Panel builders who fit low-voltage distribution boards need a hand-operated means of isolating a 250 A feeder, with neutral, from the front. The product is a four-pole moulded case circuit breaker in its switch-disconnector version. It has no overload protection, but it must trip on command, even with the handle held. A remote release will be offered later as an internal add-on. The handle must never show "off" while a contact is welded. Contact speed must not depend on the hand.

It works indoors at -5 to +40 °C, to IEC 60947-3. It is a middle-priced product, at 50,000 a year.

The board fixes these interfaces:
- The mounting plate has four M4 holes, 70 mm apart across and 139 mm apart in height.
- Bars or lugs, up to 25 mm wide and 6 mm thick, have M8 bolts at 35 mm pitch, tightened to 8 N m. The two rows are 142 mm apart, and the bars lie 19 mm in front of the plate.
- The front plate's rear face is 83 mm from the mounting plate. Its opening is 140 x 94 mm, from 66 mm below the product's middle to 28 mm above.

| Target | Limit |
|---|---|
| Rating | 250 A, 690 V AC, 50 Hz |
| Insulation | 800 V, 8 kV impulse, open gap at least 8 mm |
| Fault current, closed | 3.6 kA for 1 s |
| Loss at 250 A | at most 75 W |
| Life | 20,000 operations, 7,000 at 250 A |
| Width (neighbours stand alongside) | 140 mm |
| Height | at most 185 mm |
| Depth to handle tip | at most 130 mm |
| Mass | at most 3 kg |
| Hand force | at most 100 N; handle survives 150 N |
| Test trip from the front | at most 20 N, within 4 mm |
| Front | IP20 |

**Design reasoning**

**Two breaks in each pole**

The width is spoken for: four poles at 35 mm make 140 mm, so nothing can stand beside them. The mechanism has to go in front. I put the poles at the back, the mechanism in front of the third pole, and an insulating deck between them.

The first choice is how a pole opens. One swinging arm needs a flexible braid, and its single arc must supply all the arc voltage. I want twelve splitter plates per pole. At 3.5 mm pitch and 1.5 mm thickness they stack 40 mm high, but there are only about 24 mm between the terminal level and the deck. A bridge that turns about its middle and breaks at both ends gives two chutes of six plates, with no braid.

The bridge is copper, 8 x 12 mm. Its tips sit 27 mm from the axis. The rotor turns 28°; the first 4° take up the contact wipe, so the bridge itself turns 24°. That leaves about 9 mm from the nearest corner of the bridge to the fixed tip.

The fixed conductors are 26 x 3 mm bar, folded into a U under the tip so that their field drives the arc into the chute. The weakest section ahead of the terminals is at the load conductor's two screws: (26 - 6.6) x 3 = 58 mm², or 4.3 A/mm². At 3.6 kA for one second that section warms by about 20 K. Doubling the bar to 6 mm would add some 0.56 kg and break the mass limit.

**Keeping the contacts shut**

Each bridge has four tension springs of 1 mm wire. Their rate is 22.7 N/mm, and at 1.7 mm stretch each pulls 39 N on an 8.8 mm arm. At a tip that gives 4 x 39 x 8.8 / (2 x 27) = 25 N. With the wipe worn away it falls to 16 N. I estimate the repulsion at 14.5 N at the fault's 5.4 kA peak. The bridge's pivot floats 0.7 mm each way, so that both ends seat.

The tips land hard; I estimate 3 m/s and 1.3 kN. On a bare U that blow acts 10.5 mm from the bend: 1,300 x 10.5 / 39 = 350 MPa, far too much for copper softened by brazing. An anvil inside each U takes it in compression. It must insulate, or current would bypass the bend.

**One rotor, no common metal**

A steel shaft would tie the bridges together, but it would bring metal into all four poles, and every seam around it would need the full clearance. A one-piece moulded rotor would need open sides to fit the springs, and would leave them bare. So I use four segments, three couplers and two end discs, keyed together by dogs. The couplers' cups close over the springs and live pins, and their hubs run on webs of the base.

**A knee that the hand cannot slow down**

A handle linked directly to the rotor would close at the speed of the hand. A plain over-centre spring cures that, but could not trip with the handle held. I therefore hang the knee's upper pivot on a latched cradle. Two main springs run from the knee to a yoke under the handle. Once their line crosses the upper pivot, the knee snaps straight. When the latch lets go, the cradle swings away and the knee collapses, wherever the handle is.

The springs are 2.5 mm wire with 7.5 coils, 53 N/mm, and pull 160 N each when on. As the knee snaps shut they pull about 310 N each, on a line 6 mm from the yoke's pivot. At 60 mm up the handle that is 620 x 6 / 60, or about 60 N, without friction.

The contact springs load the rotor with 4 x 1,360 N mm. On the 13 mm crank that is about 420 N through the lower links. As the handle is pulled toward off, the main springs add up to 2 x 260 N, so the upper links carry about 920 N. The knee pin then sees (210 x 15.1 + 260 x 7.7) / 12.3 = 420 MPa in bending, so it is 5 mm hardened shaft. The lower links run in 3.1 mm slots inside the 7.8 mm pole walls, which leaves over 2 mm of wall toward each chamber.

To open, a pin on the yoke pushes the knee off its stops at 21°. Horns on the upper links bar the same pin at 25 to 27° if a contact is welded, so the handle cannot reach off at 30°. Edges of the side plates stop the yoke at both ends of its swing.

**Material and process at 50,000 a year**

The base, housing, rotor pieces, trip shaft and anvils meet arcs, hot copper or steady load, so they are pressed in BMC, with 0.6° draft on most walls. The front cover, blank panel and terminal covers are injection moulded in V0 polycarbonate. The handle, test button and chutes are glass-filled polyamide.

The conductors are bent from bar at an inside radius of one thickness, drilled, and silvered after the silver tin oxide tips are brazed on. The bridges are blanked, and the seats for their tips milled.

Sheet pieces come from dies. Side plates and yoke are P355 steel; cradle, latches and links are C45, hardened because they slide and latch. The riveted pins are cold headed, and the knee pin is cut from shaft. Screws, nuts, washers, dowels and spring pins are bought.

**Building it from the back forward**

Nuts, line conductors, chutes and the finished rotor go into the base. The load conductors are screwed into the housing, which then closes the base with six screws. The knee pin is slipped through the lower links and the slack main springs. The mechanism, riveted on the bench, comes down with its forks over that pin, and four screws hold it. The springs are hooked to the handle's pin, and hold the yoke's open notches on their studs. The front cover follows, then the terminal bolts. The terminal covers slide on from the front, after wiring.

**Check against the brief**

- Rating: the breaking of 250 A at 690 V is to be tested, with the other making and breaking duties of IEC 60947-3. The buyer has yet to name the utilisation category that sets their currents.
- Insulation: the open gap is about 9 mm direct, but by way of the splitter plates I estimate 8 mm, with nothing in hand. To be tested, by measurement and by the impulse test.
- Fault current: the heating is small. Contact force leads the estimated repulsion by only 1.5 N when the wipe is worn away. To be tested.
- Loss: the copper takes about 3 W a pole. The limit leaves some 15 W for two contacts, or about 125 µΩ each. To be tested, with the temperature rise at 40 °C.
- Life: missed, since the knee may stall short of closed once its grease dries out. The rest is to be tested; I estimate a fatigue safety of only 1.2 for the main springs.
- Width 140 mm, height 165 mm, and depth 115.5 mm with the handle upright: met.
- Mass: met, at an estimated 2.6 kg.
- Hand force: 60 N to close before friction; closing, opening and reset are to be tested. At 150 N the handle's root sees about 35 MPa, but its single screw takes about 150 x 22 / 7 = 470 N in plastic. To be tested.
- Test trip: the travel is met at 3.3 mm; the force is to be tested.
- Front IP20: met. The handle's skirt covers its window at both ends of travel.
- Interfaces: the mounting holes and terminals match the board. The raised front, 137 x 91 mm, passes the opening, and the shoulders beside it end at 82.5 mm, 0.5 mm behind the front plate. The nut pockets are to be tested at 8 N m.
- Tripping with the handle held, contact speed free of the hand, and no "off" over a welded contact: the linkage provides for all three. To be tested, the last with the handle forced.
- Remote release: the trip shaft has a paddle in the right-hand pocket; the release itself is still to be designed.
- Cost: not worked out. Pieces, tools and assembly must be priced at 50,000 a year to show that a middle price can be kept.

The trade-off I like least is the closing margin. With friction of 0.15 at the pins, I estimate that the main springs have only 1.06 times the torque needed to finish closing from rest, and about 1.2 once play is taken up. Greased pivots are therefore essential. But grease dries out, and a knee that stalls leaves the tips barely touching at 250 A, hot enough to start a fire. Before release, the main springs and the knee's geometry must be worked out anew, until samples that have done their 20,000 operations still finish closing from rest with dry pivots, and new ones with their grease stiffened at -5 °C; this may cost hand force and spring life, but both must stay within the brief. The model doesn't have this change yet: it still has the main springs and knee geometry described here, with their thin closing margin. I have also accepted contacts that cannot be replaced, case seams without gaskets, and no drive for auxiliary contacts.

design.py (build123d, millimetres) builds the pieces and their assembly, and ends with product, the parts list, where each made piece names the folder of its shop programs. Its other words: bodies: what moves as one, the first standing still; joins: how the copies of a body hold; joints: a tree, each at 0 in the pose drawn; stops: copies that meet at the end of a range; loops: pins that close a linkage; followers: pushed along until they touch; springs: their two ends; order: each copy with the way it comes from, and how far; show: about six seconds of the product at work; yearly: how many are made in a year; spec: the ratings, loads, sizes and flows of such a product; turn: leaves its place by turning; tools: tool points with their payload. Part 1 of 2:

FILE: design.py
from functools import cache
from math import acos, cos, degrees, radians, sin, tan

from build123d import *

# Case pieces lie on their backs: x across the poles, v (their y) up from the middle, d (their z) forward from the mounting face.

# Case
WIDTH, HEIGHT, DEPTH, OVER_COVERS = 140, 160, 82.5, 165
HALF, END, TOP = WIDTH / 2, HEIGHT / 2, OVER_COVERS / 2
PITCH, DRAFT = 35, 0.6
POLES = [(k - 1.5) * PITCH for k in range(4)]
WALLS = [-PITCH, 0, PITCH]
FLOOR, SPLIT, CEILING, RIM = 3, 26, 43.4, 80  # levels; base and housing part at the rotor's axis
CHAMBER, LAP = 13.6, 67.6  # half widths of a pole's chamber and of the wall behind the side seams
SIDE_END, SIDE_FRONT, BAND = 75, 76, (3, 29)
SEAM = [(74.6, 57.5), (55, 57.5), (32, 36), (31.5, 31), (3, 31), (2.5, 27.5), (-8.5, 27.5), (-15.5, 41), (-74.8, 41)]
DECK_LOW, DECK_MID, CASE_SEAT, LOAD_BOSS = 45.6, 51.2, 52.5, 58.6  # the deck between poles and mechanism, and its screw bosses
DECK = [(END, DECK_LOW), (-12.6, DECK_LOW), (-17.6, DECK_MID), (-END, DECK_MID)]
TONGUES = [(19, 39), (48, 65), (-39, -19), (-65, -48)]  # overlap of the pole walls
FIN_START, FIN_END, FIN_TOP = 64.4, 81.2, 41  # on both sides of each terminal the base's walls rise above the bolts
CASE_SCREWS = [(x, v) for x in WALLS for v in (-43.5, 43.5)]
MOUNTS, MOUNT_HOLE, MOUNT_SEAT = [(x, v) for x in (-PITCH, PITCH) for v in (-69.5, 69.5)], 4.5, 70  # ISO 273 clearance for M4

# Covers
COVER_END, COVER_INSIDE, RAISED, RAISED_HALF, RAISED_TOP, EDGE_R = 64.4, 80.3, 89, 68.5, 26.5, 0.8
COVER_TAB = [(-2.5, SIDE_FRONT), (2, 70), (31, 70), (35, SIDE_FRONT)]
COVER_SCREWS, COVER_SEAT = [(-66, -27.5), (66, -27.5)], 80.5
MECH = POLES[2]
SURROUND, SURROUND_FACE = (MECH - 22.5, MECH + 22.5, -24.5, 17.5), 94
WINDOW, SILL, SILL_FACE = (MECH - 8.5, MECH + 8.5, -22.2, 12.5), -19.8, 89.2
LABEL = (47, 61.5, -19, 11.5)
DOT, DOT_PITCH, DOT_DEPTH = 0.8, 1.6, 0.3
BUTTON, BUTTON_D, BUTTON_BACK, BUTTON_CATCH, BUTTON_LEG = (35.3, -19.5), 4.4, 92.6, 86.6, 1.4
PANEL_HALF, PANEL_V, PANEL_FLOOR, PANEL_BACK, PANEL_FACE, HOOK_X, HOOKS = 65.7, (-64.2, -32.2), 84.4, 85.8, 87.2, 65, (-37, -59)
CAP_EDGE, CAP_SCREW, CAP_BOSS, CAP_SEAT, RIB_PITCH = 64.9, (-8.5, 74), 77.5, 79, 1.8
KNOCK_OUT, DOVETAIL_V, DOVETAIL_L = (13.4, 42), 77.7, 10  # half width and height of a terminal cover's panels; its rear catches
COVER_LUGS, LUG_HALF, LUG_BACK = [-62.5, 0, 62.5], 3, 78.5  # the front cover's upper edge hooks under the terminal cover

# Current path
TERMINAL, PAD, BOLT_HOLE, PAD_END = 71, 19, 8.4, 78.5  # M8 terminals at 8 N m, for lugs and for bars to 25 wide that end 12.5 past the bolt
BAR_T, BAR_W, BAR_R = 3, 26, 4.5
U_CENTRE, RUNNER_END, JOGGLE, LINE_SCREW, LOAD_DROP, LOAD_SCREW, LOAD_SCREW_X = 21, 33, 60, 55, 54, 43, 8
U_TOP = FLOOR + 2 * BAR_R + BAR_T
LOAD_FRONT, LOAD_PAD = 2 * SPLIT - FLOOR, 2 * SPLIT - PAD + BAR_T
TIP, TIP_T, TIP_V = 8, 2, 27
TIP_SEAT = U_TOP + 2 * TIP_T - SPLIT
U_INSIDE, ANVIL_L, ANVIL_ARM, ANVIL_R, ANVIL_PLAY = BAR_R - BAR_T / 2, 6, 2.4, 1, 0.2
BRIDGE_T, BRIDGE_H, CLOSED, OPENING, WIPE = 8, 12, -10, 28, 4  # a tip presses with 25 N at full wipe, and with 16 N when none is left
FLOAT, SEAT_STEP = 0.7, 0.6  # the bridge floats both ways to seat both breaks; its tips lie against a milled step
CHUTE_V, CHUTE_L, CHUTE_HALF, CHUTE_BACK, CHUTE_TOP = 25, 24, 13.3, 3, CEILING - 0.5
SPLITTER_T, SPLITTER_HALF, SPLITTER_PITCH = 1.5, 11.7, 3.5
SPLITTERS = [PAD + 2.4 + k * SPLITTER_PITCH for k in range(6)]
RAMP = (PAD - BAR_T - FLOOR - 2 * BAR_R * (1 - cos(radians(JOGGLE)))) / sin(radians(JOGGLE))
RAMP_END = RUNNER_END + 2 * BAR_R * sin(radians(JOGGLE)) + RAMP * cos(radians(JOGGLE))
# A bar: thickness, width, bend radius, start (v, d) heading down, then each straight with the bend after it
LINE_BAR = (BAR_T, BAR_W, BAR_R, (RUNNER_END, U_TOP - BAR_T / 2),
            [(RUNNER_END - U_CENTRE, 180), (RUNNER_END - U_CENTRE, JOGGLE), (RAMP, -JOGGLE), (PAD_END - RAMP_END, 0)])
LOAD_BAR = (*LINE_BAR[:4], [(RUNNER_END - U_CENTRE, 180), (LOAD_DROP - BAR_R - U_CENTRE, 90),
                            (LOAD_FRONT - PAD - 2 * BAR_R, -90), (PAD_END - LOAD_DROP - BAR_R, 0)])


def turned(x, y, angle):
    return Vector(x, y).rotate(Axis.Z, angle)


def corner(point, radius):
    return (point.X, point.Y, radius)


def heading(a, b):
    return -Vector(1, 0).get_signed_angle(b - a)


def about(pivot, corners):
    return [(v - pivot.X, d - pivot.Y, r) for v, d, r in corners]


# Rotor: segments and couplers are keyed together, and no metal runs from pole to pole
ROTOR = Vector(0, SPLIT)
ROTOR_R, SEAT_R, HUB_R, CUP_R, GROOVE_HALF = 16.9, 17.15, 7.5, 15.5, 1.4
SEGMENT_WEB, CONTACT_SPRING_X, CUP_FLOOR, ROTOR_END = 5.7, 8.4, 11.4, 13.1  # from a pole's middle
DOG_L, DOG_W, DOG_GRIP = 18.6, 7.6, 0.06
CRANK_R, CRANK_ANGLE, CRANK_PIN_L, SMALL_PIN, PIN_D, PIN_PLAY = 13, 38, 10, 4, 5, 0.1
SMALL_HOLE, PIN_HOLE = SMALL_PIN + PIN_PLAY, PIN_D + PIN_PLAY
CONTACT_SPAN, CONTACT_ARM, DOWEL_D, DOWEL_L, DOWEL_HOLE = 16, 8.8, 3, 22, 3.1
BRIDGE_PIN, ANCHOR_PIN = (turned(s * CONTACT_SPAN / 2, -CONTACT_ARM, CRANK_ANGLE) for s in (1, -1))

# Mechanism, as (v, d) when on; the knee stops 0.8 short of straight, so that the contact springs help it to fold
YOKE_PIVOT, CRADLE_PIVOT, LATCH_PIVOT, TRIP_PIVOT = Vector(-4, 50.5), Vector(12.3, 51.5), Vector(-33.5, 57), Vector(-48, 77.5)
LINK_PIVOT, KNEE, CRANK = Vector(-5.5, 68), Vector(1, 52.3), ROTOR + turned(CRANK_R, 0, CRANK_ANGLE + CLOSED)
LEAN, TRIPPED, OFF, RESET = 14, 8.7, 30, 31.5  # the toggle's lean when on, and its turns from there
CRADLE_SWING, CRADLE_RESET, LATCH_CLEAR, LATCH_SWING, TRIP_SWING = 14, 1, 7.5, 10, 7
SPRING_ARM, RESET_ARM, LOCK_ARM = Vector(0, 31), turned(0, 23.5, 33), turned(0, 22.5, -46)
SPRING_PIN, RESET_PIN, LOCK_PIN = (YOKE_PIVOT + arm.rotate(Axis.Z, -LEAN) for arm in (SPRING_ARM, RESET_ARM, LOCK_ARM))
NOSE, NOSE_ANGLE, TAIL_ANGLE = 5, -57, 8.5  # the lower links' slanted ends; the cradle's tail
STOP_PIN = CRADLE_PIVOT + turned(13.7, 0, TAIL_ANGLE - CRADLE_SWING)
FRAME_PINS = [CRADLE_PIVOT, LATCH_PIVOT, STOP_PIN]
LATCH_EYE, TRIP_EYE, EYE_PIN_D, EYE_PIN_L = Vector(-10.7, 6.8), Vector(-8.5, -0.5), 2, 10
SHEET, SIDE_T, LEVER_T, UPPER_T, LINK_W, BEND_R, KNEE_PIN_L = 2, 1.5, 3, 1.5, 8.5, 2, 37
UPPER_X, LATCH_SPRING_X, MAIN_SPRING_X, FRAME_X, YOKE_X = 1.65, 5, 10.1, 18.7, 20.4  # from the frame's middle
LOWER_X = (PITCH - SHEET) / 2  # the lower links run inside the pole walls
TENON, TENON_HOLE, RIVET_HEAD, STUD_D, STUD_L, STUD_SINK = 3, 3.1, 0.6, 4.5, 2.2, 4.6
STUD = [(TENON / 2, SIDE_T), (STUD_D / 2, SIDE_T), (STUD_D / 2, SIDE_T + STUD_L), (0, SIDE_T + STUD_L)]
KNEE_STOP = KNEE + turned(NOSE + STUD_D / 2, 3.5, heading(CRANK, KNEE) + NOSE_ANGLE)  # it also kicks the knee aside in a trip
SPACER_D, SLEEVE_D, SPACER_WALL, SPACER_L = 7, 8, 0.8, FRAME_X - LEVER_T / 2 - 0.2
YOKE_TOP, YOKE_HALF, YOKE_NECK, YOKE_PIN_D, YOKE_PIN_HEAD = 38.1, 7, 3.8, 4.95, 7
FOOT, FOOT_X, FOOT_END, FOOT_W, FEET, SCREW_HOLE, PILOT = 63, 27.5, 32.5, 9, (38.5, -56.5), 3.3, 2.4
FOOT_SCREWS = [(MECH + s * FOOT_X, v) for s in (-1, 1) for v in FEET]
LOAD_SCREWS = [(x + s * LOAD_SCREW_X, -LOAD_SCREW) for x in POLES for s in (-1, 1)]
SHAFT_D, SHAFT_END_D, SHAFT_FLAT, TRIP_LEVER, LEVER_HALF, PADDLE = 8, 6, 3.1, (15, FRAME_X - 0.2), 1.7, (12.5, 17.5)
BUTTON_TRAVEL, BUTTON_TRIPPED = 3.3, 3
SKIRT_R, SKIRT_W, SKIRT, HANDLE_R, HANDLE_W = 40, 22, (-27.5, 28.5), 65, 16
# A tension spring: wire, outside, pins' diameter, pins' distance
MAIN_SPRING = (2.5, 12.5, PIN_D, (SPRING_PIN - KNEE).length)  # 160 N when on, 310 N as the knee snaps shut
CONTACT_SPRING = (1, 5, DOWEL_D, CONTACT_SPAN)
LATCH_SPRING = (0.5, 4, EYE_PIN_D, (TRIP_PIVOT + TRIP_EYE - LATCH_PIVOT - LATCH_EYE).length)

# Blanks, as corners (x, y, radius) about their pivots
LINK_ANGLE = heading(KNEE, LINK_PIVOT)
UPPER_L, LOWER_L = (LINK_PIVOT - KNEE).length, (KNEE - CRANK).length
BRIDGE_ARM = [corner(turned(17, -BRIDGE_H / 2, CLOSED), 2), (20.5, TIP_SEAT - SEAT_STEP, 2), (32.3, TIP_SEAT - SEAT_STEP, 1.6),
              corner(turned(32, 3, CLOSED), 2), corner(turned(26, BRIDGE_H / 2, CLOSED), 4)]
BRIDGE = BRIDGE_ARM + [(-x, -y, r) for x, y, r in BRIDGE_ARM]
BRIDGE_HOLES = [(BRIDGE_PIN * s).rotate(Axis.Z, CLOSED) for s in (0, 1, -1)]
SPLITTER_LEG = [(5.5, 8.5, 2), (5.5, 0, 0.8), (SPLITTER_HALF + 0.02, 0, 0.8), (SPLITTER_HALF - 0.21, CHUTE_L - CHUTE_BACK, 0.8)]
SPLITTER = [(0, 14, 1.5), *SPLITTER_LEG, *[(-x, y, r) for x, y, r in SPLITTER_LEG[::-1]]]
CAM_START, CAM_END = (CRADLE_PIVOT + (YOKE_PIVOT + RESET_ARM.rotate(Axis.Z, toggle - LEAN) - CRADLE_PIVOT).rotate(Axis.Z, -cradle)
                      for toggle, cradle in ((TRIPPED, -CRADLE_SWING), (RESET, CRADLE_RESET)))  # the reset pin's way along the cradle
CRADLE = about(CRADLE_PIVOT, [
    (-30, 67.5, 0.3), (-31.2, 64, 1), (-21.5, 53.8, 4), (-15, 53.8, 4), (-10, 55.8, 4), (4.8, 55.8, 3), (7.8, 46, 5.4), (15.5, 46, 5.4),
    *[corner(CRADLE_PIVOT + turned(x, y, TAIL_ANGLE), 1.5) for x, y in ((10.5, PIN_D / 2), (17, PIN_D / 2), (17, 6.5), (0, 6.5))],
    (-2.5, 72.8, 4.5), (-9.2, 72.8, 4.5), (-10.6, 67.3, 3),
    *[corner(CAM_START + turned(x, PIN_D / 2, heading(CAM_START, CAM_END)), r) for x, r in ((-4.3, 3), (5.3, 2))], (-26.3, 67.5, 1)])
PRIMARY_LATCH = [(4.8, 10.5, 0.3), (7.6, 14.5, 20), (10.6, 18.45, 1), (8.1, 20.7, 1.5), (-4.4, 9.6, 3), (-13.2, 9.6, 1.5), (-15, 4, 0.3),
                 (-6.2, 4, 1), (-6.2, -5.5, 5), (6.2, -5.5, 4), (6.2, 1.9, 4), (1.4, 6.3, 1.5), (2.9, 10.5, 0.2)]  # its head rides on the tripped cradle's nose
SECONDARY_LATCH = [(0.95, -16.5, 0.2), (-0.55, -16.5, 0), (-0.55, -8.5, 2), (6.5, -5, 4), (6.5, 6.2, 4), (-5, 6.2, 5), (-12, 2.5, 2.5),
                   (-12, -3.5, 2.5), (-5.2, -7.5, 2), (-5.2, -19.4, 2), (0.95, -19.4, 1)]
FORK, NOTCH = PIN_HOLE / 2, (STUD_D + PIN_PLAY) / 2
HORN = [(9.5, -12.2, 1.2), (18.2, -11.6, 1.2)]  # the yoke's lock pin breaks the knee by this edge, and cannot pass it until the contacts have parted
UPPER_LINK = [(FORK, 1.7, FORK - 0.02), (FORK, -FORK, FORK - 0.02), (-3, -FORK, 0.8), (-3, -5.3, 1.5), *HORN,
              (UPPER_L + LINK_W / 2, -1.5, 4), (UPPER_L + LINK_W / 2, LINK_W / 2, 4.2), (-2.2, 6, 1), (-2.2, 3.7, 0.8)]
LOWER_LINK = [(-LINK_W / 2, -LINK_W / 2, 4.2), (13, -LINK_W / 2, 4),
              *[corner(Vector(LOWER_L, 0) + turned(NOSE, y, NOSE_ANGLE), r) for y, r in ((-5.3, 1.5), (6.3, 2))],
              (LOWER_L + 3, 5, 4), (-LINK_W / 2, LINK_W / 2, 4.2)]
YOKE_FOLD, FOOT_FOLD = YOKE_TOP - SHEET - BEND_R, FOOT + SIDE_T + BEND_R
YOKE_SEAT = [(-14, -YOKE_NECK, 2), (-11, -YOKE_HALF, 2), (11, -YOKE_HALF, 2), (14, -YOKE_NECK, 2)]  # beside it the test button passes
YOKE_LEG = [(-YOKE_NECK, YOKE_FOLD, 0), (-YOKE_NECK, YOKE_FOLD - 0.7, 1), (-21, 21.5, 5.5), (-6.5, 2.5, 3), (-6.5, -3, 2.5),
            (-NOTCH, -3, 1), (-NOTCH, NOTCH, NOTCH - 0.02), (NOTCH, NOTCH, NOTCH - 0.02), (NOTCH, -3, 1),
            (6.5, -3, 2.5), (6.5, 1.5, 3), (26, 16.5, 4.8), (YOKE_HALF, 27, 4), (YOKE_HALF, YOKE_FOLD, 0)]
ON_STOP, RESET_STOP = heading(YOKE_PIVOT, RESET_PIN), heading(YOKE_PIVOT, LOCK_PIN) + RESET
SIDE_PLATE = [(-10.6, DECK_LOW, 2), (31, DECK_LOW, 2), (31, 69.5, 1.4),
              (FEET[0] - FOOT_W / 2, 69.5, 1.4), (FEET[0] - FOOT_W / 2, FOOT_FOLD, 0), (FEET[0] + FOOT_W / 2, FOOT_FOLD, 0), (FEET[0] + FOOT_W / 2, 77, 3),
              (23, 77, 3), (20, 58.5, 3), (13.6, 58.5, 2), (10, 64.3, 8),
              *[corner(YOKE_PIVOT + turned(r, PIN_D / 2, RESET_STOP), 1.5) for r in (19.6, 27)],  # this hump stops the yoke at reset
              *[corner(YOKE_PIVOT + turned(r, -PIN_D / 2, ON_STOP), 1.5) for r in (27.5, 20.6)],  # and at on
              (-15.8, 67.4, 8), (-22, 60.5, 2), (-26.5, 63, 3), (-37, 72.5, 3),
              (-42, 84, 4), (FEET[1] - FOOT_W / 2, 84, 4), (FEET[1] - FOOT_W / 2, FOOT_FOLD, 0), (FEET[1] + FOOT_W / 2, FOOT_FOLD, 0),
              (FEET[1] + FOOT_W / 2, 69, 1.2), (-49.5, 69, 1.2), (-49.5, 62, 2), (-40, 58.5, 2), (-37.8, DECK_MID + 0.2, 2), (-15.8, DECK_MID + 0.2, 2)]
SIDE_HOLES = [(TRIP_PIVOT, SHAFT_END_D + 0.2), *[(p, TENON_HOLE) for p in FRAME_PINS]]
YOKE_HOLES = [(arm, PIN_D) for arm in (SPRING_ARM, RESET_ARM, LOCK_ARM)]


def block(x0, x1, y0, y1, z0, z1, r=0, angle=DRAFT):
    """A moulded block that has these sizes at z0 and tapers toward z1."""
    with BuildPart() as part:
        with BuildSketch():
            RectangleRounded(x1 - x0, y1 - y0, r) if r else Rectangle(x1 - x0, y1 - y0)
        extrude(amount=abs(z1 - z0))
        draft(part.faces().sort_by(Axis.Z)[1:-1], Plane.XY, angle)
    return Location(((x0 + x1) / 2, (y0 + y1) / 2, z0), (0, 180 * (z1 < z0), 0)) * part.part


def peg(d, z0, z1):
    with BuildPart() as part:
        with BuildSketch(Plane.XY.offset(z0)):
            Circle(d / 2)
        extrude(amount=z1 - z0)
    return part.part


def plate(corners, thickness, holes=()):
    """A flat piece on z = 0, from its corners (x, y, radius) and holes (centre, diameter)."""
    with BuildPart() as part:
        with BuildSketch() as outline:
            Polygon(*[c[:2] for c in corners], align=None)
            for x, y, *r in corners:
                if any(r):
                    fillet(outline.vertices().sort_by_distance((x, y, 0))[0], r[0])
            for centre, d in holes:
                with Locations(centre):
                    Circle(d / 2, mode=Mode.SUBTRACT)
        extrude(amount=thickness, dir=(0, 0, 1))
    return part.part


def across(corners, x0, x1):
    """An outline in y and z, drawn out along x."""
    return Plane.YZ.offset(x0) * plate(corners, x1 - x0)


def turning(profile):
    with BuildPart() as part:
        with BuildSketch(Plane.XZ):
            Polygon(*profile, align=None)
        revolve(axis=Axis.Z)
    return part.part


def core_pin(d, z0, z1):
    """A deep moulded hole that narrows from z0 to d at z1."""
    return turning([(0, z0), (d / 2 + abs(z1 - z0) * tan(radians(DRAFT)), z0), (d / 2, z1), (0, z1)])


def each(xs):
    return Locations(*[(x, 0) for x in xs])


@cache
def side_relief():
    """The sunk band, grooves and marks that run over the sides of base and housing."""
    low, high = BAND
    with BuildPart() as cuts:
        for v0, v1, d0, d1, deep in [(low, high, -1, 77, 0.8), (low, low + 2, 45, 77, 1.5), (high - 1.5, high, 44, 77, 1.5), (high, high + 2.5, 31, 39, 0.8),
                                     (low, high, -1, 2.5, 1.5), (31, 63, -1, 3.5, 0.6), (-45, -24, -1, 7, 0.3), (72, 76, 68, 77, 1.5),
                                     (-33, -31, 13, 17, 0.3), (-46, -44, 48, 53, 0.3)]:
            add(across([(v0, d0), (v1, d0), (v1, d1), (v0, d1)], HALF - deep, HALF + 1))
        add(across([(33, 37.4), (37.5, 37.4), (59.5, 58), (55, 58)], HALF - 0.6, HALF + 1))
        add(across([(31, 70), (34, 70), (38, 76), (35, 76)], HALF - 1.5, HALF + 1))
        mirror(about=Plane.YZ)
    return cuts.part


@cache
def base_room():
    """The four pole chambers, open at both ends, and the room between the side walls."""
    with BuildPart() as pole:
        add(block(-CHAMBER, CHAMBER, -END - 30, END + 30, SPLIT, FLOOR))
        with PolarLocations(0, 2), Locations((0, TERMINAL)):  # pedestals with captive nuts; gas passes beside them
            add(block(-11, 11, -12.4, 8.7, FLOOR, PAD - BAR_T, 1), mode=Mode.SUBTRACT)
            add(core_pin(8.6, PAD - BAR_T, FLOOR))
        with BuildSketch(Plane((0, 0, PAD - BAR_T), (1, 0, 0), (0, 0, -1))), Locations((0, TERMINAL), (0, -TERMINAL)):
            RegularPolygon(6.65, 6, major_radius=False)
        extrude(amount=7, taper=DRAFT)
        with Locations((0, LINE_SCREW)):
            add(block(-4, 4, -7, 4, FLOOR, PAD - BAR_T, 2), mode=Mode.SUBTRACT)
            add(peg(PILOT, 8, PAD))
        with each((-12.5, 12.5)):  # rails and ribs that seat the lower chute
            add(block(-2, 2, -CHUTE_V - CHUTE_L - 1, -CHUTE_V + 1, FLOOR, 2 * SPLIT - CEILING), mode=Mode.SUBTRACT)
            add(block(-2, 2, -CHUTE_V + 0.05, -CHUTE_V + 2.5, FLOOR, SPLIT), mode=Mode.SUBTRACT)
            add(block(-2, 2, 0.4 - LOAD_DROP + BAR_T / 2, -CHUTE_V - CHUTE_L - 0.05, FLOOR, SPLIT), mode=Mode.SUBTRACT)
        near, far = (ROTOR + turned(-r, -BRIDGE_H / 2, CLOSED + OPENING - WIPE) for r in (16, 24))  # the open bridge's stop
        add(block(-9, 9, -23, -18, FLOOR, 18) & across([(near.X, 0), (near.X, near.Y), (far.X, far.Y), (far.X, 0)], -10, 10), mode=Mode.SUBTRACT)
    with BuildPart() as room:
        add(block(-LAP - 0.5, LAP + 0.5, -END - 30, END + 30, 58, SPLIT))
        with each(POLES):
            add(pole.part)
        with each(WALLS):
            for v0, v1 in TONGUES:
                add(block(-1.2, 1.2, v0, v1, SPLIT, SPLIT + 5), mode=Mode.SUBTRACT)
        with each((-65, 65)):
            add(block(-2, 2, 7.4, 14.4, FLOOR, 9.5), mode=Mode.SUBTRACT)
        with Locations((0, 0, SPLIT)):
            Cylinder(SEAT_R, 3 * PITCH, rotation=(0, 90, 0))
        with each(WALLS):  # webs that stand in the couplers' grooves and carry their hubs against the links' thrust
            add(block(-1.35, 1.35, -SEAT_R - 1, SEAT_R + 1, FLOOR, SPLIT), mode=Mode.SUBTRACT)
        with Locations((0, 0, SPLIT + 0.08)):
            Cylinder(HUB_R + 0.12, 3 * PITCH, rotation=(0, 90, 0))
        with PolarLocations(0, 2):
            add(outer_fins(), mode=Mode.SUBTRACT)
        with Locations(*CASE_SCREWS):
            add(core_pin(2.7, SPLIT, 13.5))
    return room.part


def outer_fins(play=0):
    """The outer walls beside the terminals, which keep the case's seam away from them and end in the covers' grooves."""
    with BuildPart() as fins:
        add(block(POLES[-1] + CHAMBER - 5 * play, LAP + 0.1 + play, FIN_START - play, FIN_END, SPLIT, FIN_TOP))
        add(block(LAP - 1, LAP + 1, FIN_START - play, SIDE_END - 0.2, SPLIT, FIN_TOP))
        mirror(about=Plane.YZ)
    return fins.part


def dovetail(length, play=0):
    """The catch between a terminal cover and the end of a pole wall; it widens toward the front."""
    with BuildPart() as tail:
        with BuildSketch():
            side = [(1.45 + play, DOVETAIL_V - play), (0.55 + play / 2, END + 0.5)]
            Polygon(*side, *[(-x, v) for x, v in side[::-1]], align=None)
        extrude(amount=length)
        draft(tail.faces().sort_by(Axis.Z)[1:-1], Plane.XY, -DRAFT)
    return tail.part


def dovetail_groove():
    return dovetail(FIN_TOP + 5, 0.4)


def chute_fingers():
    """The ribs at the upper chutes' mouths run on past the seam and keep every plate in."""
    with BuildPart() as fingers:
        with each([x + s * 12 for x in POLES for s in (-1, 1)]):
            add(block(-1.25, 1.25, CHUTE_V - 2.25, CHUTE_V - 0.3, SPLIT, PAD + 1.5))
    return fingers.part


def make_base():
    with BuildPart() as base:
        add(across([(SIDE_END - 0.3, 0), (SIDE_END, SPLIT), *SEAM, (-SIDE_END, SPLIT), (0.3 - SIDE_END, 0)], -HALF, HALF))
        add(block(-LAP - 0.1, LAP + 0.1, -END, END, SPLIT, 0))
        with each((1 - LAP, LAP - 1)):
            add(block(-1.1, 1.1, -FIN_END, FIN_END, SPLIT, FLOOR))
        with PolarLocations(0, 2):
            add(outer_fins())
        add(base_room(), mode=Mode.SUBTRACT)
        add(side_relief(), mode=Mode.SUBTRACT)
        with each((-HALF, HALF)):  # notches for a rail adapter
            add(block(-5.2, 5.2, 8.8, 13, 0, 8), mode=Mode.SUBTRACT)
        add(chute_fingers().rotate(Axis((0, 0, SPLIT), (1, 0, 0)), 180))
        with PolarLocations(0, 2), each(WALLS):
            add(block(CHAMBER - PITCH / 2, PITCH / 2 - CHAMBER, FIN_START, END, SPLIT, FIN_TOP))
            add(dovetail_groove(), mode=Mode.SUBTRACT)
        with Locations(*MOUNTS):
            add(core_pin(MOUNT_HOLE, 0, FIN_TOP), mode=Mode.SUBTRACT)
    return base.part


@cache
def housing_room():
    """The mechanism's bay and the accessory pockets in front of the deck."""
    with BuildPart() as room:
        add(block(1.6 - LAP, LAP - 1.6, -62, 62, RIM, 40, 2))
        add(across([(END, RIM), *DECK, (-END, RIM)], -HALF, HALF), mode=Mode.INTERSECT)
        with each((MECH - FOOT_X, MECH + FOOT_X)):  # pocket walls
            add(block(-1.2, 1.2, -51, -8, 44, RIM - 2), mode=Mode.SUBTRACT)
            add(block(-1.2, 1.2, FEET[0] + 5.5, 63, 44, RIM - 2), mode=Mode.SUBTRACT)
        rest = TRIP_PIVOT + turned(PADDLE[1], -LEVER_HALF, -TRIP_SWING)  # the trip shaft's paddle reaches into the right pocket, and stops on this notch
        with Locations((MECH + FOOT_X, TRIP_PIVOT.X)):
            add(block(-2, 2, PADDLE[0] - 1, PADDLE[1] + 1, RIM, rest.Y))
        with Locations(*[(x, -LOAD_SCREW) for x in POLES]):  # blind bosses for the load conductors' screws
            add(block(-LOAD_SCREW_X - 3.5, LOAD_SCREW_X + 3.5, -3.2, 3.2, 44, LOAD_BOSS, 2), mode=Mode.SUBTRACT)
        for places, top in ((FOOT_SCREWS, FOOT), (COVER_SCREWS, SIDE_FRONT)):
            with Locations(*places):
                add(block(-4, 4, -7, 7, 44, top, 2), mode=Mode.SUBTRACT)
                add(peg(PILOT, top - (8.3 if top == FOOT else 9.5), top))
        with Locations(*COVER_SCREWS):
            add(block(-5, 5, -5, 5, RIM, SIDE_FRONT))
        with Locations(*MOUNTS):
            add(block(-5.3, 5.3, -5, 5, RIM, MOUNT_SEAT, angle=4))
            add(core_pin(MOUNT_HOLE, MOUNT_SEAT, FIN_TOP))
        with PolarLocations(0, 2):
            add(block(CAP_SCREW[0] - 3.5, CAP_SCREW[0] + 4.5, CAP_SCREW[1] - 4, END + 1, RIM, CAP_BOSS))
        with each(COVER_LUGS):
            add(block(-LUG_HALF - 0.3, LUG_HALF + 0.3, COVER_END - 5, COVER_END + 4, RIM, LUG_BACK - 0.2))
    return room.part


def make_middle_housing():
    with BuildPart() as pole:  # a chamber and its two terminal wells
        add(block(-CHAMBER, CHAMBER, -END - 5, END + 5, SPLIT, RIM + 1))
        add(across([(90, SPLIT), (90, RIM + 1), (64.3, RIM + 1), (63.9, CEILING), (-12.9, CEILING), (-17.9, LOAD_FRONT), (-55.7, LOAD_FRONT),
                    (-55.9, 30), (-58.2, 30), (-58.4, LOAD_FRONT), (-63.9, LOAD_FRONT), (-64.3, RIM + 1), (-90, RIM + 1), (-90, SPLIT)], -PITCH, PITCH), mode=Mode.INTERSECT)
        with each((-12.5, 12.5)):  # ribs that seat the upper chute
            add(block(-2, 2, CHUTE_V - 2.5, CHUTE_V - 0.05, CEILING, SPLIT), mode=Mode.SUBTRACT)
            add(block(-2, 2, CHUTE_V + CHUTE_L + 0.05, CHUTE_V + CHUTE_L + 2.5, CEILING, SPLIT), mode=Mode.SUBTRACT)
    with BuildPart() as housing:
        front = [(74.6, 74.5), (COVER_END, 74.5), (COVER_END, SIDE_FRONT)]
        add(across([*SEAM, *[(-v, d) for v, d in front], *COVER_TAB, *front[::-1]], -HALF, HALF))
        add(across([(0.6 - END, SPLIT), (END - 0.6, SPLIT), (END, RIM), (-END, RIM)], -LAP, LAP))
        with each(POLES):
            add(pole.part, mode=Mode.SUBTRACT)
        add(chute_fingers())
        with PolarLocations(0, 2), each(WALLS):
            add(block(-5, 5, FIN_START - 0.2, END + 1, SPLIT, FIN_TOP), mode=Mode.SUBTRACT)
        with PolarLocations(0, 2):
            add(outer_fins(0.2), mode=Mode.SUBTRACT)
        with PolarLocations(0, 2):  # lugs for the terminal covers' screws
            with Locations(CAP_SCREW):
                add(block(-2.4, 5, -3, 3, CAP_BOSS, CAP_BOSS - 8))
                add(peg(1.6, CAP_BOSS - 8, CAP_BOSS), mode=Mode.SUBTRACT)
        add(housing_room(), mode=Mode.SUBTRACT)
        add(side_relief(), mode=Mode.SUBTRACT)
        with each(WALLS):
            for v0, v1 in TONGUES:
                add(block(-1.35, 1.35, v0 - 0.2, v1 + 0.2, SPLIT, SPLIT + 5.4), mode=Mode.SUBTRACT)
        with Locations((0, 0, SPLIT)):
            Cylinder(SEAT_R, 3 * PITCH, rotation=(0, 90, 0), mode=Mode.SUBTRACT)
        with each(WALLS[1:]):  # slots for the lower links, walled off from the chambers
            add(block(-1.55, 1.55, -16.8, 16.8, SPLIT, DECK_MID), mode=Mode.SUBTRACT)
        with PolarLocations(0, 2), each(WALLS):  # the way in for the terminal covers' catches
            add(block(-2.3, 2.3, DOVETAIL_V - 0.8, END + 1, FIN_TOP, FIN_TOP + DOVETAIL_L + 2), mode=Mode.SUBTRACT)
        with Locations(*LOAD_SCREWS):
            add(peg(PILOT, LOAD_FRONT, LOAD_BOSS - 2.3), mode=Mode.SUBTRACT)
        with Locations(*CASE_SCREWS):
            add(block(-3.8, 3.8, -3.8, 3.8, DECK_LOW, CASE_SEAT, 3))
            add(core_pin(3.9, SPLIT, CASE_SEAT), mode=Mode.SUBTRACT)
    return housing.part


def cover_lug():
    return block(-LUG_HALF, LUG_HALF, COVER_END - 2, COVER_END + 3.5, COVER_INSIDE, LUG_BACK)


@cache
def cover_room():
    """The inside of the front cover, with its openings."""
    x0, x1, v0, v1 = SURROUND
    roof = SURROUND_FACE - 2
    with BuildPart() as collar:  # the window's walls follow the toggle's skirt
        add(block(WINDOW[0] - 1.8, WINDOW[1] + 1.8, v0 + 1, v1 - 1, roof, RAISED - 2))
        with Locations((MECH, YOKE_PIVOT.X, YOKE_PIVOT.Y)):
            Cylinder(SKIRT_R + 0.6, 30, rotation=(0, 90, 0), mode=Mode.SUBTRACT)
    with BuildPart() as room:
        add(block(-LAP - 0.45, LAP + 0.45, -END - 20, END + 20, SIDE_FRONT, COVER_INSIDE, angle=3))
        add(block(2 - RAISED_HALF, RAISED_HALF - 2, 2 - COVER_END, RAISED_TOP - 2, COVER_INSIDE, RAISED - 2, 1))
        add(block(-HALF, HALF, -END, PANEL_V[1] + 2, RAISED - 2, PANEL_FLOOR), mode=Mode.SUBTRACT)
        add(block(x0 + 1.5, x1 - 1.5, v0 + 2, v1 - 2, RAISED - 2, roof))
        add(block(x0, x1, BUTTON[1], v1 - 4, RAISED - 2, RAISED, angle=39))  # room for the yoke's shoulders
        add(collar.part, mode=Mode.SUBTRACT)
        add(block(*WINDOW[:2], SILL, WINDOW[3], RAISED - 3, SILL_FACE))
        for low, high in ((WINDOW[2] - 0.9, WINDOW[2] + 0.3), (WINDOW[3] - 1, WINDOW[3] + 2.2)):  # slots for a padlock clip
            add(block(MECH - 6, MECH + 6, low, high, RAISED - 3, roof - 0.5))
        with Locations(BUTTON):  # the button's well, and the guide behind which it snaps
            add(block(-3.8, 4, -4, 3.8, roof, RAISED - 0.9), mode=Mode.SUBTRACT)
            add(block(-3.2, 3.4, -3.5, 0, roof, BUTTON_CATCH), mode=Mode.SUBTRACT)
            add(block(-1.72, 1.52, -BUTTON_LEG - 0.15, 0.15, BUTTON_CATCH, BUTTON_BACK - BUTTON_TRAVEL))
        with each(COVER_LUGS):
            add(cover_lug(), mode=Mode.SUBTRACT)
        with Locations(*COVER_SCREWS):
            add(block(-4.7, 4.7, -4.7, 4.7, RAISED - 2, SIDE_FRONT, 3), mode=Mode.SUBTRACT)
            add(peg(SCREW_HOLE, SIDE_FRONT, COVER_SEAT))
        with Locations(*[Location((s * HOOK_X, v), 90 - 90 * s) for s in (-1, 1) for v in HOOKS]):  # catches for the blank panel
            add(block(0.05, 2, -3, 3, PANEL_FLOOR, COVER_INSIDE), mode=Mode.SUBTRACT)
            add(block(-1.8, 0.05, -2.3, 2.3, PANEL_FLOOR, PANEL_BACK))
    return room.part


def dots():
    """The middles of the pits in the raised front."""
    plain = [SURROUND, LABEL, *[(x - 3.1, x + 3.1, v - 3.1, v + 3.1) for x, v in COVER_SCREWS]]
    grid = [((i - 40.5) * DOT_PITCH, RAISED_TOP - 2.3 - k * DOT_PITCH) for i in range(82) for k in range(35)]
    return [(x, v) for x, v in grid if not any(x0 - DOT < x < x1 + DOT and v0 - DOT < v < v1 + DOT for x0, x1, v0, v1 in plain)]


def make_front_cover():
    with BuildPart() as cover:
        add(block(LAP + 0.45, HALF, -END, END, SIDE_FRONT, 69) & across(COVER_TAB, 0, WIDTH))
        with Locations(*[(HALF, v) for v in (7, 15.5, 24)]):  # break-outs for accessory leads
            add(block(-3, 1, -0.5, 0.5, 70, 73), mode=Mode.SUBTRACT)
        mirror(about=Plane.YZ)
        add(block(-HALF, HALF, -COVER_END, COVER_END, SIDE_FRONT, DEPTH))
        fillet(cover.edges().group_by(Axis.Z)[-1].filter_by(Axis.Y), EDGE_R)
        add(block(-RAISED_HALF, RAISED_HALF, 0.1 - COVER_END, RAISED_TOP, DEPTH, RAISED, 1.5))
        fillet(cover.edges().group_by(Axis.Z)[-1], EDGE_R)
        add(block(*SURROUND, RAISED, SURROUND_FACE, 1))
        with each(COVER_LUGS):
            add(cover_lug())
        add(cover_room(), mode=Mode.SUBTRACT)
        add(block(*WINDOW, SURROUND_FACE, SILL_FACE), mode=Mode.SUBTRACT)
        with Locations(BUTTON):
            add(core_pin(BUTTON_D + 0.3, SURROUND_FACE, BUTTON_BACK - BUTTON_TRAVEL), mode=Mode.SUBTRACT)
        add(block(-PANEL_HALF - 0.2, PANEL_HALF + 0.2, -END, PANEL_V[1] + 0.2, RAISED, PANEL_BACK), mode=Mode.SUBTRACT)
        with Locations(*[Location(p, 180 * (p[0] < 0)) for p in COVER_SCREWS]):
            add(block(-3.1, 10, -3.1, 3.1, RAISED, COVER_SEAT, 3), mode=Mode.SUBTRACT)
        with Locations(*[(MECH + s * 15.5, v, SURROUND_FACE) for s, v in ((-1, 6), (-1, 0), (-1, -16), (1, 1.5), (1, -15))]):
            Box(12, 0.6, 0.4, mode=Mode.SUBTRACT)  # ticks for on, tripped and off
        with Locations(*[(x, v, RAISED) for x, v in dots()]):
            Box(DOT, DOT, 2 * DOT_DEPTH, mode=Mode.SUBTRACT)
    return cover.part


def make_blank_panel():
    with BuildPart() as panel:
        add(block(-PANEL_HALF, PANEL_HALF, *PANEL_V, PANEL_BACK, PANEL_FACE))
        with Locations(*[Location((s * HOOK_X, v), -90 * s) for s in (-1, 1) for v in HOOKS]):  # snap hooks, each under a notch
            add(block(-2.2, 2.2, 0, 2, PANEL_FACE, PANEL_BACK), mode=Mode.SUBTRACT)
            hook = [(0, PANEL_BACK), (-1.1, PANEL_BACK), (-1, COVER_INSIDE - 2), (-0.1, COVER_INSIDE - 2), (0.5, COVER_INSIDE - 0.4), (0.5, COVER_INSIDE), (0.07, COVER_INSIDE)]
            add(across(hook, -3, 3) & block(-2, 2, -3, 3, PANEL_BACK, SIDE_FRONT))
    return panel.part


@cache
def cap_room():
    """The inside of a terminal cover, with panels that break out to the rear edge for bars and lugs; x across, y = -d, z = v."""
    with BuildPart() as room:
        add(block(-LAP - 0.45, LAP + 0.45, -RIM - 0.3, 30, CAP_EDGE, END))
        add(across([(30, CAP_EDGE), (30, 78), (-57.6, 78), (-57.7, SIDE_END + 0.1), (-74.6, SIDE_END + 0.1), (-75.2, CAP_EDGE)], -WIDTH, WIDTH))
        with Locations((CAP_SCREW[0], 0)):
            add(block(-3.2, 3.2, -DEPTH, 0.06 - CAP_BOSS, END, CAP_SCREW[1] - 3.4), mode=Mode.SUBTRACT)
        half, high = KNOCK_OUT
        with each((1 - LAP, LAP - 1)):  # grooves for the outer fins
            add(block(-1.28, 1.28, -high, 5, END, FIN_END + 0.1, angle=3))
        with each(POLES):
            add(block(-half, half, -high, 5, END, END + 1.6, angle=3))
            add(block(1.2 - half, half - 1.2, 1.2 - high, 6, END + 1.6, END + 0.8, angle=3), mode=Mode.SUBTRACT)
    return room.part


def make_terminal_cover():
    with BuildPart() as cap:
        add(block(-HALF, HALF, -DEPTH, 0, CAP_EDGE, TOP))
        fillet(cap.edges().group_by(Axis.Z)[-1].sort_by(Axis.Y)[0], 4.5)
        fillet([e for e in cap.edges() if abs(e.center().X) > LAP and e.center().Y < -1 and e.center().Z > CAP_EDGE + 1], EDGE_R)
        add(cap_room(), mode=Mode.SUBTRACT)
        with each(WALLS):
            add(Location((0, -0.2, 0), (90, 0, 0)) * dovetail(DOVETAIL_L - 0.2))
        with GridLocations(RIB_PITCH, 0, 76, 1):
            add(block(-0.5, 0.5, -DEPTH - 1, 0.6 - DEPTH, TOP, CAP_EDGE), mode=Mode.SUBTRACT)
        with Locations(*[(x + s * a, -d) for x in POLES for s in (-1, 1) for a in (4.3, 8.6, 12.9) for d in (6.5, 21.5, 36.5)]):
            add(block(-1.3, 1.3, -2.4, 2.4, TOP, END, angle=3), mode=Mode.SUBTRACT)
        with each([x + s * 11.3 for x in POLES for s in (-1, 1)]):
            add(block(-3.8, 3.8, -57.5, -48, TOP, END, angle=10), mode=Mode.SUBTRACT)
        with each(WALLS):
            add(block(-3.2, 3.2, -74, -64.5, TOP, END, angle=10), mode=Mode.SUBTRACT)
        with BuildSketch(Plane.XZ.offset(CAP_SEAT)):
            with Locations(CAP_SCREW):
                Circle(2.05)
        extrude(amount=5, mode=Mode.SUBTRACT)
        with Locations((CAP_SCREW[0], -CAP_SEAT, CAP_SCREW[1])):
            Cylinder(1.15, 4, rotation=(90, 0, 0), mode=Mode.SUBTRACT)
    return cap.part


def make_toggle():
    with BuildPart() as toggle:
        add(block(-HANDLE_W / 2, HANDLE_W / 2, -2.9, 2.9, SKIRT_R - 1, HANDLE_R, angle=1.5))
        fillet(toggle.edges().group_by(Axis.Z)[-1] + toggle.edges().group_by(Axis.Z)[1], 1.8)
        for radius, (low, high), width in ((SKIRT_R, SKIRT, SKIRT_W), (SKIRT_R + 0.3, (-9, 9), HANDLE_W + 0.2)):
            with BuildSketch(Plane.YZ):
                Circle(radius)
                Circle(SKIRT_R - 2, mode=Mode.SUBTRACT)
                with Locations((low, 0)):
                    Rectangle(high - low, HANDLE_R, align=Align.MIN, mode=Mode.INTERSECT)
            extrude(amount=width / 2, both=True)
        add(block(-10.5, 10.5, -8.7, 8.7, SKIRT_R - 1.5, YOKE_TOP - 2))  # the saddle is screwed to the yoke from behind
        add(block(-12, 12, -YOKE_HALF - 0.15, YOKE_HALF + 0.15, YOKE_TOP - 2, YOKE_TOP), mode=Mode.SUBTRACT)
        add(core_pin(PILOT - 0.2, YOKE_TOP, 56), mode=Mode.SUBTRACT)
        with each((-4.5, 4.5)):
            add(block(-1.4, 1.4, -1.2, 1.2, YOKE_TOP, 56, angle=1), mode=Mode.SUBTRACT)
    return toggle.part


def make_test_button():
    foot = TRIP_PIVOT.Y + LEVER_HALF
    with BuildPart() as button:
        add(peg(BUTTON_D, BUTTON_BACK, SURROUND_FACE))
        chamfer(button.edges().sort_by(Axis.Z)[-1], 0.3)
        with BuildSketch(Plane.XZ):  # a leg for the trip lever, and a barb that keeps the button in the cover
            Polygon((-1.6, BUTTON_BACK), (-1.6, foot + 0.6), (-0.8, foot + 0.6), (-0.8, foot), (0, foot), (0, BUTTON_BACK), align=None)
            Polygon((0.6, BUTTON_BACK), (0.6, BUTTON_CATCH - 1.6), (1.3, BUTTON_CATCH - 1.6), (1.85, BUTTON_CATCH - 0.3), (1.85, BUTTON_CATCH),
                    (1.4, BUTTON_CATCH), (1.4, BUTTON_BACK), align=None)
        extrude(amount=BUTTON_LEG)
    return button.part


def bar(thickness, width, radius, start, moves):
    with BuildPart() as part:
        with BuildLine() as path:
            point, way = Vector(start), Vector(-1, 0)
            for straight, bend in moves:
                edge = Line(point, point + way * straight)
                if bend:
                    edge = JernArc(edge @ 1, way, radius, bend)
                point, way = edge @ 1, edge % 1
        with BuildSketch(Plane(start, (0, 1, 0), (1, 0, 0))):
            Rectangle(thickness, width)
        sweep(path=path.wire())
    return Plane.YZ * part.part


def make_line_conductor():
    with BuildPart() as conductor:
        add(bar(*LINE_BAR))
        for v, d in ((TERMINAL, BOLT_HOLE), (LINE_SCREW, SCREW_HOLE)):
            with Locations((0, v, PAD)):
                Hole(d / 2)
    return conductor.part


def make_load_conductor():
    with BuildPart() as conductor:
        add(bar(*LOAD_BAR))
        with Locations((0, TERMINAL, LOAD_PAD)):
            Hole(BOLT_HOLE / 2)
        with Locations((-LOAD_SCREW_X, LOAD_SCREW), (LOAD_SCREW_X, LOAD_SCREW)):
            Hole(SCREW_HOLE / 2)
    return conductor.part


def anvil(end):
    """The prop that takes the closing blow under a fixed tip; the brazed U is sized on it, and its arms reach from the bend to end."""
    middle, start = Plane.XY.offset(FLOOR + BAR_T + U_INSIDE), U_CENTRE - U_INSIDE + ANVIL_PLAY
    with BuildPart() as part:
        with BuildSketch(middle) as outline:
            with Locations((0, TIP_V)):
                Rectangle(BAR_W, ANVIL_L)
            with each((-LOAD_SCREW_X, LOAD_SCREW_X)), Locations((0, (start + end) / 2)):
                Rectangle(ANVIL_ARM, end - start + 4 * ANVIL_R)
            fillet(outline.vertices(), ANVIL_R)
        extrude(amount=U_INSIDE)
        draft(part.faces().sort_by(Axis.Z)[1:-1], middle, DRAFT)
        mirror(about=middle)
        with BuildSketch(Plane.YZ), Locations(((start + end) / 2, middle.origin.Z)):
            SlotOverall(end - start, 2 * U_INSIDE)
        extrude(amount=BAR_W, both=True, mode=Mode.INTERSECT)
    return part.part


def make_line_anvil():  # the conductor's ramp keeps it in
    return anvil(RUNNER_END + U_INSIDE - ANVIL_PLAY)


def make_load_anvil():  # the heads of the conductor's screws keep it in
    return anvil(LOAD_SCREW - 3)


def make_contact_tip():  # silver tin oxide, with a skin of fine silver that takes the braze
    with BuildPart() as tip:
        with BuildSketch():
            RectangleRounded(TIP, TIP, 0.8)
        extrude(amount=TIP_T)
    return tip.part


def make_contact_bridge():
    with BuildPart() as bridge:
        add(plate(BRIDGE, BRIDGE_T, [(p, DOWEL_HOLE) for p in BRIDGE_HOLES]))
        with PolarLocations(0, 2), Locations((TIP_V - TIP / 2, TIP_SEAT)):
            Box(2 * TIP, 2 * SEAT_STEP, BRIDGE_T, align=(Align.MIN, Align.MAX, Align.MIN), mode=Mode.SUBTRACT)
    return bridge.part


def make_splitter_plate():
    return plate(SPLITTER, SPLITTER_T)


@cache
def chute_room():
    """The inside of a chute housing: x across, y = -d, z from its mouth to its vents."""
    deep = CHUTE_L - CHUTE_BACK
    with BuildPart() as room:
        add(block(3 - CHUTE_HALF, CHUTE_HALF - 3, 1.5 - CHUTE_TOP, -PAD - 1.5, 0, deep))
        add(block(-6, 6, -DEPTH, 20, 0, 10, angle=3))
        with Locations(*[(0, -d) for d in SPLITTERS]):
            add(block(-SPLITTER_HALF, SPLITTER_HALF, -SPLITTER_T - 0.21, 0.21, 0, deep))
        with Locations(*[(x, -d - (SPLITTER_T + SPLITTER_PITCH) / 2) for x in (-5, 5) for d in SPLITTERS[:-1]]):
            add(block(-4, 4, -0.8, 0.8, deep, CHUTE_L))
    return room.part


def make_chute_housing():
    with BuildPart() as chute:
        add(block(-CHUTE_HALF, CHUTE_HALF, -CHUTE_TOP, -PAD, 0, CHUTE_L))
        with each((1.5 - CHUTE_HALF, CHUTE_HALF - 1.5)):  # feet on the fixed conductor
            add(block(-1.5, 1.5, -PAD - 1, -U_TOP, 0, RUNNER_END - CHUTE_V))
        add(chute_room(), mode=Mode.SUBTRACT)
    return chute.part


def rotor_window():
    """Half of the window through a segment; its mouth stops and centres the bridge when the contacts part."""
    waist, lip = BRIDGE_H / 2 + FLOAT + 0.15, turned((ROTOR_R ** 2 - BRIDGE_H ** 2 / 4) ** 0.5, BRIDGE_H / 2, WIPE)
    mouth = waist + 40 * (lip.Y - waist) / lip.X
    flare = Pos(0, 0, -BRIDGE_T) * plate([(0, -waist), (40, -mouth), (40, mouth), (0, waist)], 2 * BRIDGE_T)
    return flare & Rot(0, 90, 0) * block(-BRIDGE_T / 2 - 0.55, BRIDGE_T / 2 + 0.55, -12, 12, 40, 0)


def dog(top, grip=0):
    return block(-DOG_L / 2, DOG_L / 2, -(DOG_W + grip) / 2, (DOG_W + grip) / 2, SEGMENT_WEB, top, 1)


def make_rotor_segment():
    with BuildPart() as segment:
        with BuildSketch():
            Circle(ROTOR_R)
        extrude(amount=SEGMENT_WEB, taper=DRAFT)
        with Locations(Rot(0, 0, CRANK_ANGLE)):
            add(dog(CUP_FLOOR - 0.2, DOG_GRIP))
            with PolarLocations(CRANK_R, 2):  # pegs that plug the crank pins' holes
                add(core_pin(SMALL_PIN - 0.3, SEGMENT_WEB, (PITCH - CRANK_PIN_L) / 2 - 0.2))
        with PolarLocations(0, 2):
            add(Pos(ANCHOR_PIN) * core_pin(DOWEL_HOLE, SEGMENT_WEB, 0), mode=Mode.SUBTRACT)
            add(Pos(BRIDGE_PIN.rotate(Axis.Z, -WIPE / 3)) * core_pin(5.4, SEGMENT_WEB, 0), mode=Mode.SUBTRACT)
        half = DOWEL_HOLE / 2 + 0.1  # the bridge's pivot floats in this slot
        add(block(-half, half, -half - FLOAT, half + FLOAT, CUP_FLOOR, 0, 1.6), mode=Mode.SUBTRACT)
        mirror(about=Plane.XY)
        with PolarLocations(0, 2):
            add(rotor_window(), mode=Mode.SUBTRACT)
    return segment.part


@cache
def cup_room():
    """The hollows that take a segment's dog, springs and pegs; z from the pole's middle, x toward the crank."""
    with BuildPart() as room:
        with PolarLocations(0, 2):
            add(block(-CONTACT_SPAN / 2 - 3, CONTACT_SPAN / 2 + 3, CONTACT_ARM - 3.1, CONTACT_ARM + 3.5, SEGMENT_WEB, CUP_FLOOR, 1.5))
        add(core_pin(2 * CUP_R, SEGMENT_WEB, CUP_FLOOR), mode=Mode.INTERSECT)
        add(dog(CUP_FLOOR))
        with PolarLocations(CRANK_R, 2):
            add(core_pin(SMALL_PIN + 0.03, SEGMENT_WEB, PITCH / 2))
    return room.part


def make_rotor_coupler():
    half = PITCH / 2 - SEGMENT_WEB
    with BuildPart() as coupler:
        add(turning([(0, -half), (ROTOR_R, -half), (ROTOR_R, -GROOVE_HALF - 0.3), (HUB_R, -GROOVE_HALF), (HUB_R, 0), (0, 0)]))
        add(Pos(0, 0, -PITCH / 2) * cup_room(), mode=Mode.SUBTRACT)
        mirror(about=Plane.XY)
    return coupler.part


def make_end_disc():
    with BuildPart() as disc:
        with BuildSketch(Plane.XY.offset(SEGMENT_WEB)):
            Circle(ROTOR_R)
        extrude(amount=ROTOR_END - SEGMENT_WEB, taper=DRAFT)
        add(cup_room(), mode=Mode.SUBTRACT)
    return disc.part


def fold(width, thickness):
    """A quarter bend of the mechanism's sheet about the y axis, from +x to +z."""
    with BuildPart() as part:
        with BuildSketch(Plane.XZ):
            Circle(BEND_R + thickness)
            Circle(BEND_R, mode=Mode.SUBTRACT)
            Rectangle(10, 10, align=Align.MIN, mode=Mode.INTERSECT)
        extrude(amount=width / 2, both=True)
    return part.part


def make_right_side_plate():
    knuckle = FRAME_X + SIDE_T + BEND_R
    with BuildPart() as side:
        add(Plane.YZ.offset(FRAME_X) * plate(SIDE_PLATE, SIDE_T, SIDE_HOLES))
        with Locations(Location((FRAME_X, YOKE_PIVOT.X, YOKE_PIVOT.Y), (0, -90, 0)), Location((FRAME_X + SIDE_T, KNEE_STOP.X, KNEE_STOP.Y), (0, 90, 0))):
            CounterSinkHole(TENON_HOLE / 2, STUD_SINK / 2, SIDE_T, 90)
        for v in FEET:
            add(Location((knuckle, v, FOOT_FOLD), (0, 180, 0)) * fold(FOOT_W, SIDE_T))
            with Locations((knuckle, v, FOOT)):
                Box(FOOT_END - knuckle, FOOT_W, SIDE_T, align=(Align.MIN, Align.CENTER, Align.MIN))
            with Locations((FOOT_X, v, FOOT)):
                Hole(SCREW_HOLE / 2)
    return side.part


def make_left_side_plate():
    return make_right_side_plate().mirror(Plane.YZ)


def make_yoke():
    with BuildPart() as yoke:
        add(Plane.YZ.offset(YOKE_X) * plate(YOKE_LEG, SHEET, YOKE_HOLES))
        add(Pos(YOKE_X - BEND_R, (YOKE_HALF - YOKE_NECK) / 2, YOKE_FOLD) * fold(YOKE_HALF + YOKE_NECK, SHEET))
        mirror(about=Plane.YZ)
        edge = YOKE_X - BEND_R
        with Locations((0, 0, YOKE_TOP - SHEET)):
            add(plate([(-edge, -YOKE_NECK), *YOKE_SEAT, (edge, -YOKE_NECK), (edge, YOKE_HALF), (-edge, YOKE_HALF)], SHEET))
            Hole(SCREW_HOLE / 2)
    return yoke.part


def make_cradle():
    return plate(CRADLE, LEVER_T, [((0, 0), PIN_HOLE), (LINK_PIVOT - CRADLE_PIVOT, SMALL_HOLE)])


def make_primary_latch():
    return plate(PRIMARY_LATCH, LEVER_T, [((0, 0), PIN_HOLE), (LATCH_EYE, EYE_PIN_D)])


def make_secondary_latch():
    with BuildPart() as latch:
        add(plate(SECONDARY_LATCH, LEVER_T, [(TRIP_EYE, EYE_PIN_D)]))
        with BuildSketch():  # keyed on the trip shaft's square
            RectangleRounded(2 * SHAFT_FLAT - 0.04, 2 * SHAFT_FLAT - 0.04, 0.6)
        extrude(amount=LEVER_T, mode=Mode.SUBTRACT)
    return latch.part


def make_upper_link():
    return plate(UPPER_LINK, UPPER_T, [((UPPER_L, 0), TENON_HOLE)])

def make_lower_link():
    return plate(LOWER_LINK, SHEET, [((0, 0), SMALL_HOLE), ((LOWER_L, 0), PIN_HOLE)])


def make_knee_pin():
    return peg(PIN_D, 0, KNEE_PIN_L)


def make_trip_shaft():
    tip, end = BUTTON[1] - TRIP_PIVOT.X + 0.7, FRAME_X + 2 * SIDE_T
    with BuildPart() as shaft:
        add(block(*TRIP_LEVER, 0, tip, 0, LEVER_HALF))  # lever for the test button
        add(block(TRIP_LEVER[0] + 1, FOOT_END, *PADDLE, 0, LEVER_HALF))  # paddle for a release
        mirror(about=Plane.XY)
        add(block(*TRIP_LEVER, 0, tip, 0, -SHAFT_D) & across([(0, 0), (0, 0.2 - SHAFT_D / 2), (tip, -LEVER_HALF), (tip, 0)], 0, end))
        add(Plane.YZ * peg(SHAFT_D, LEVER_T / 2, TRIP_LEVER[1]))
        add(Plane.YZ.offset(-end) * make_dowel(SHAFT_END_D, 2 * end))
        with BuildSketch(Plane.YZ):
            RectangleRounded(2 * SHAFT_FLAT, 2 * SHAFT_FLAT, 0.62)
        square = extrude(amount=LEVER_T / 2, both=True, mode=Mode.PRIVATE)
        add(square & Plane.YZ * turning([(0, -LEVER_T / 2), (SHAFT_END_D / 2, -LEVER_T / 2), (SHAFT_D, LEVER_T / 2), (0, LEVER_T / 2)]))  # with a lead-in
    return shaft.part


def tube(outside):
    with BuildPart() as part:
        add(peg(outside, 0, SPACER_L))
        Hole(outside / 2 - SPACER_WALL)
    return part.part


def make_spacer():
    return tube(SPACER_D)


def make_shaft_sleeve():
    return tube(SLEEVE_D)
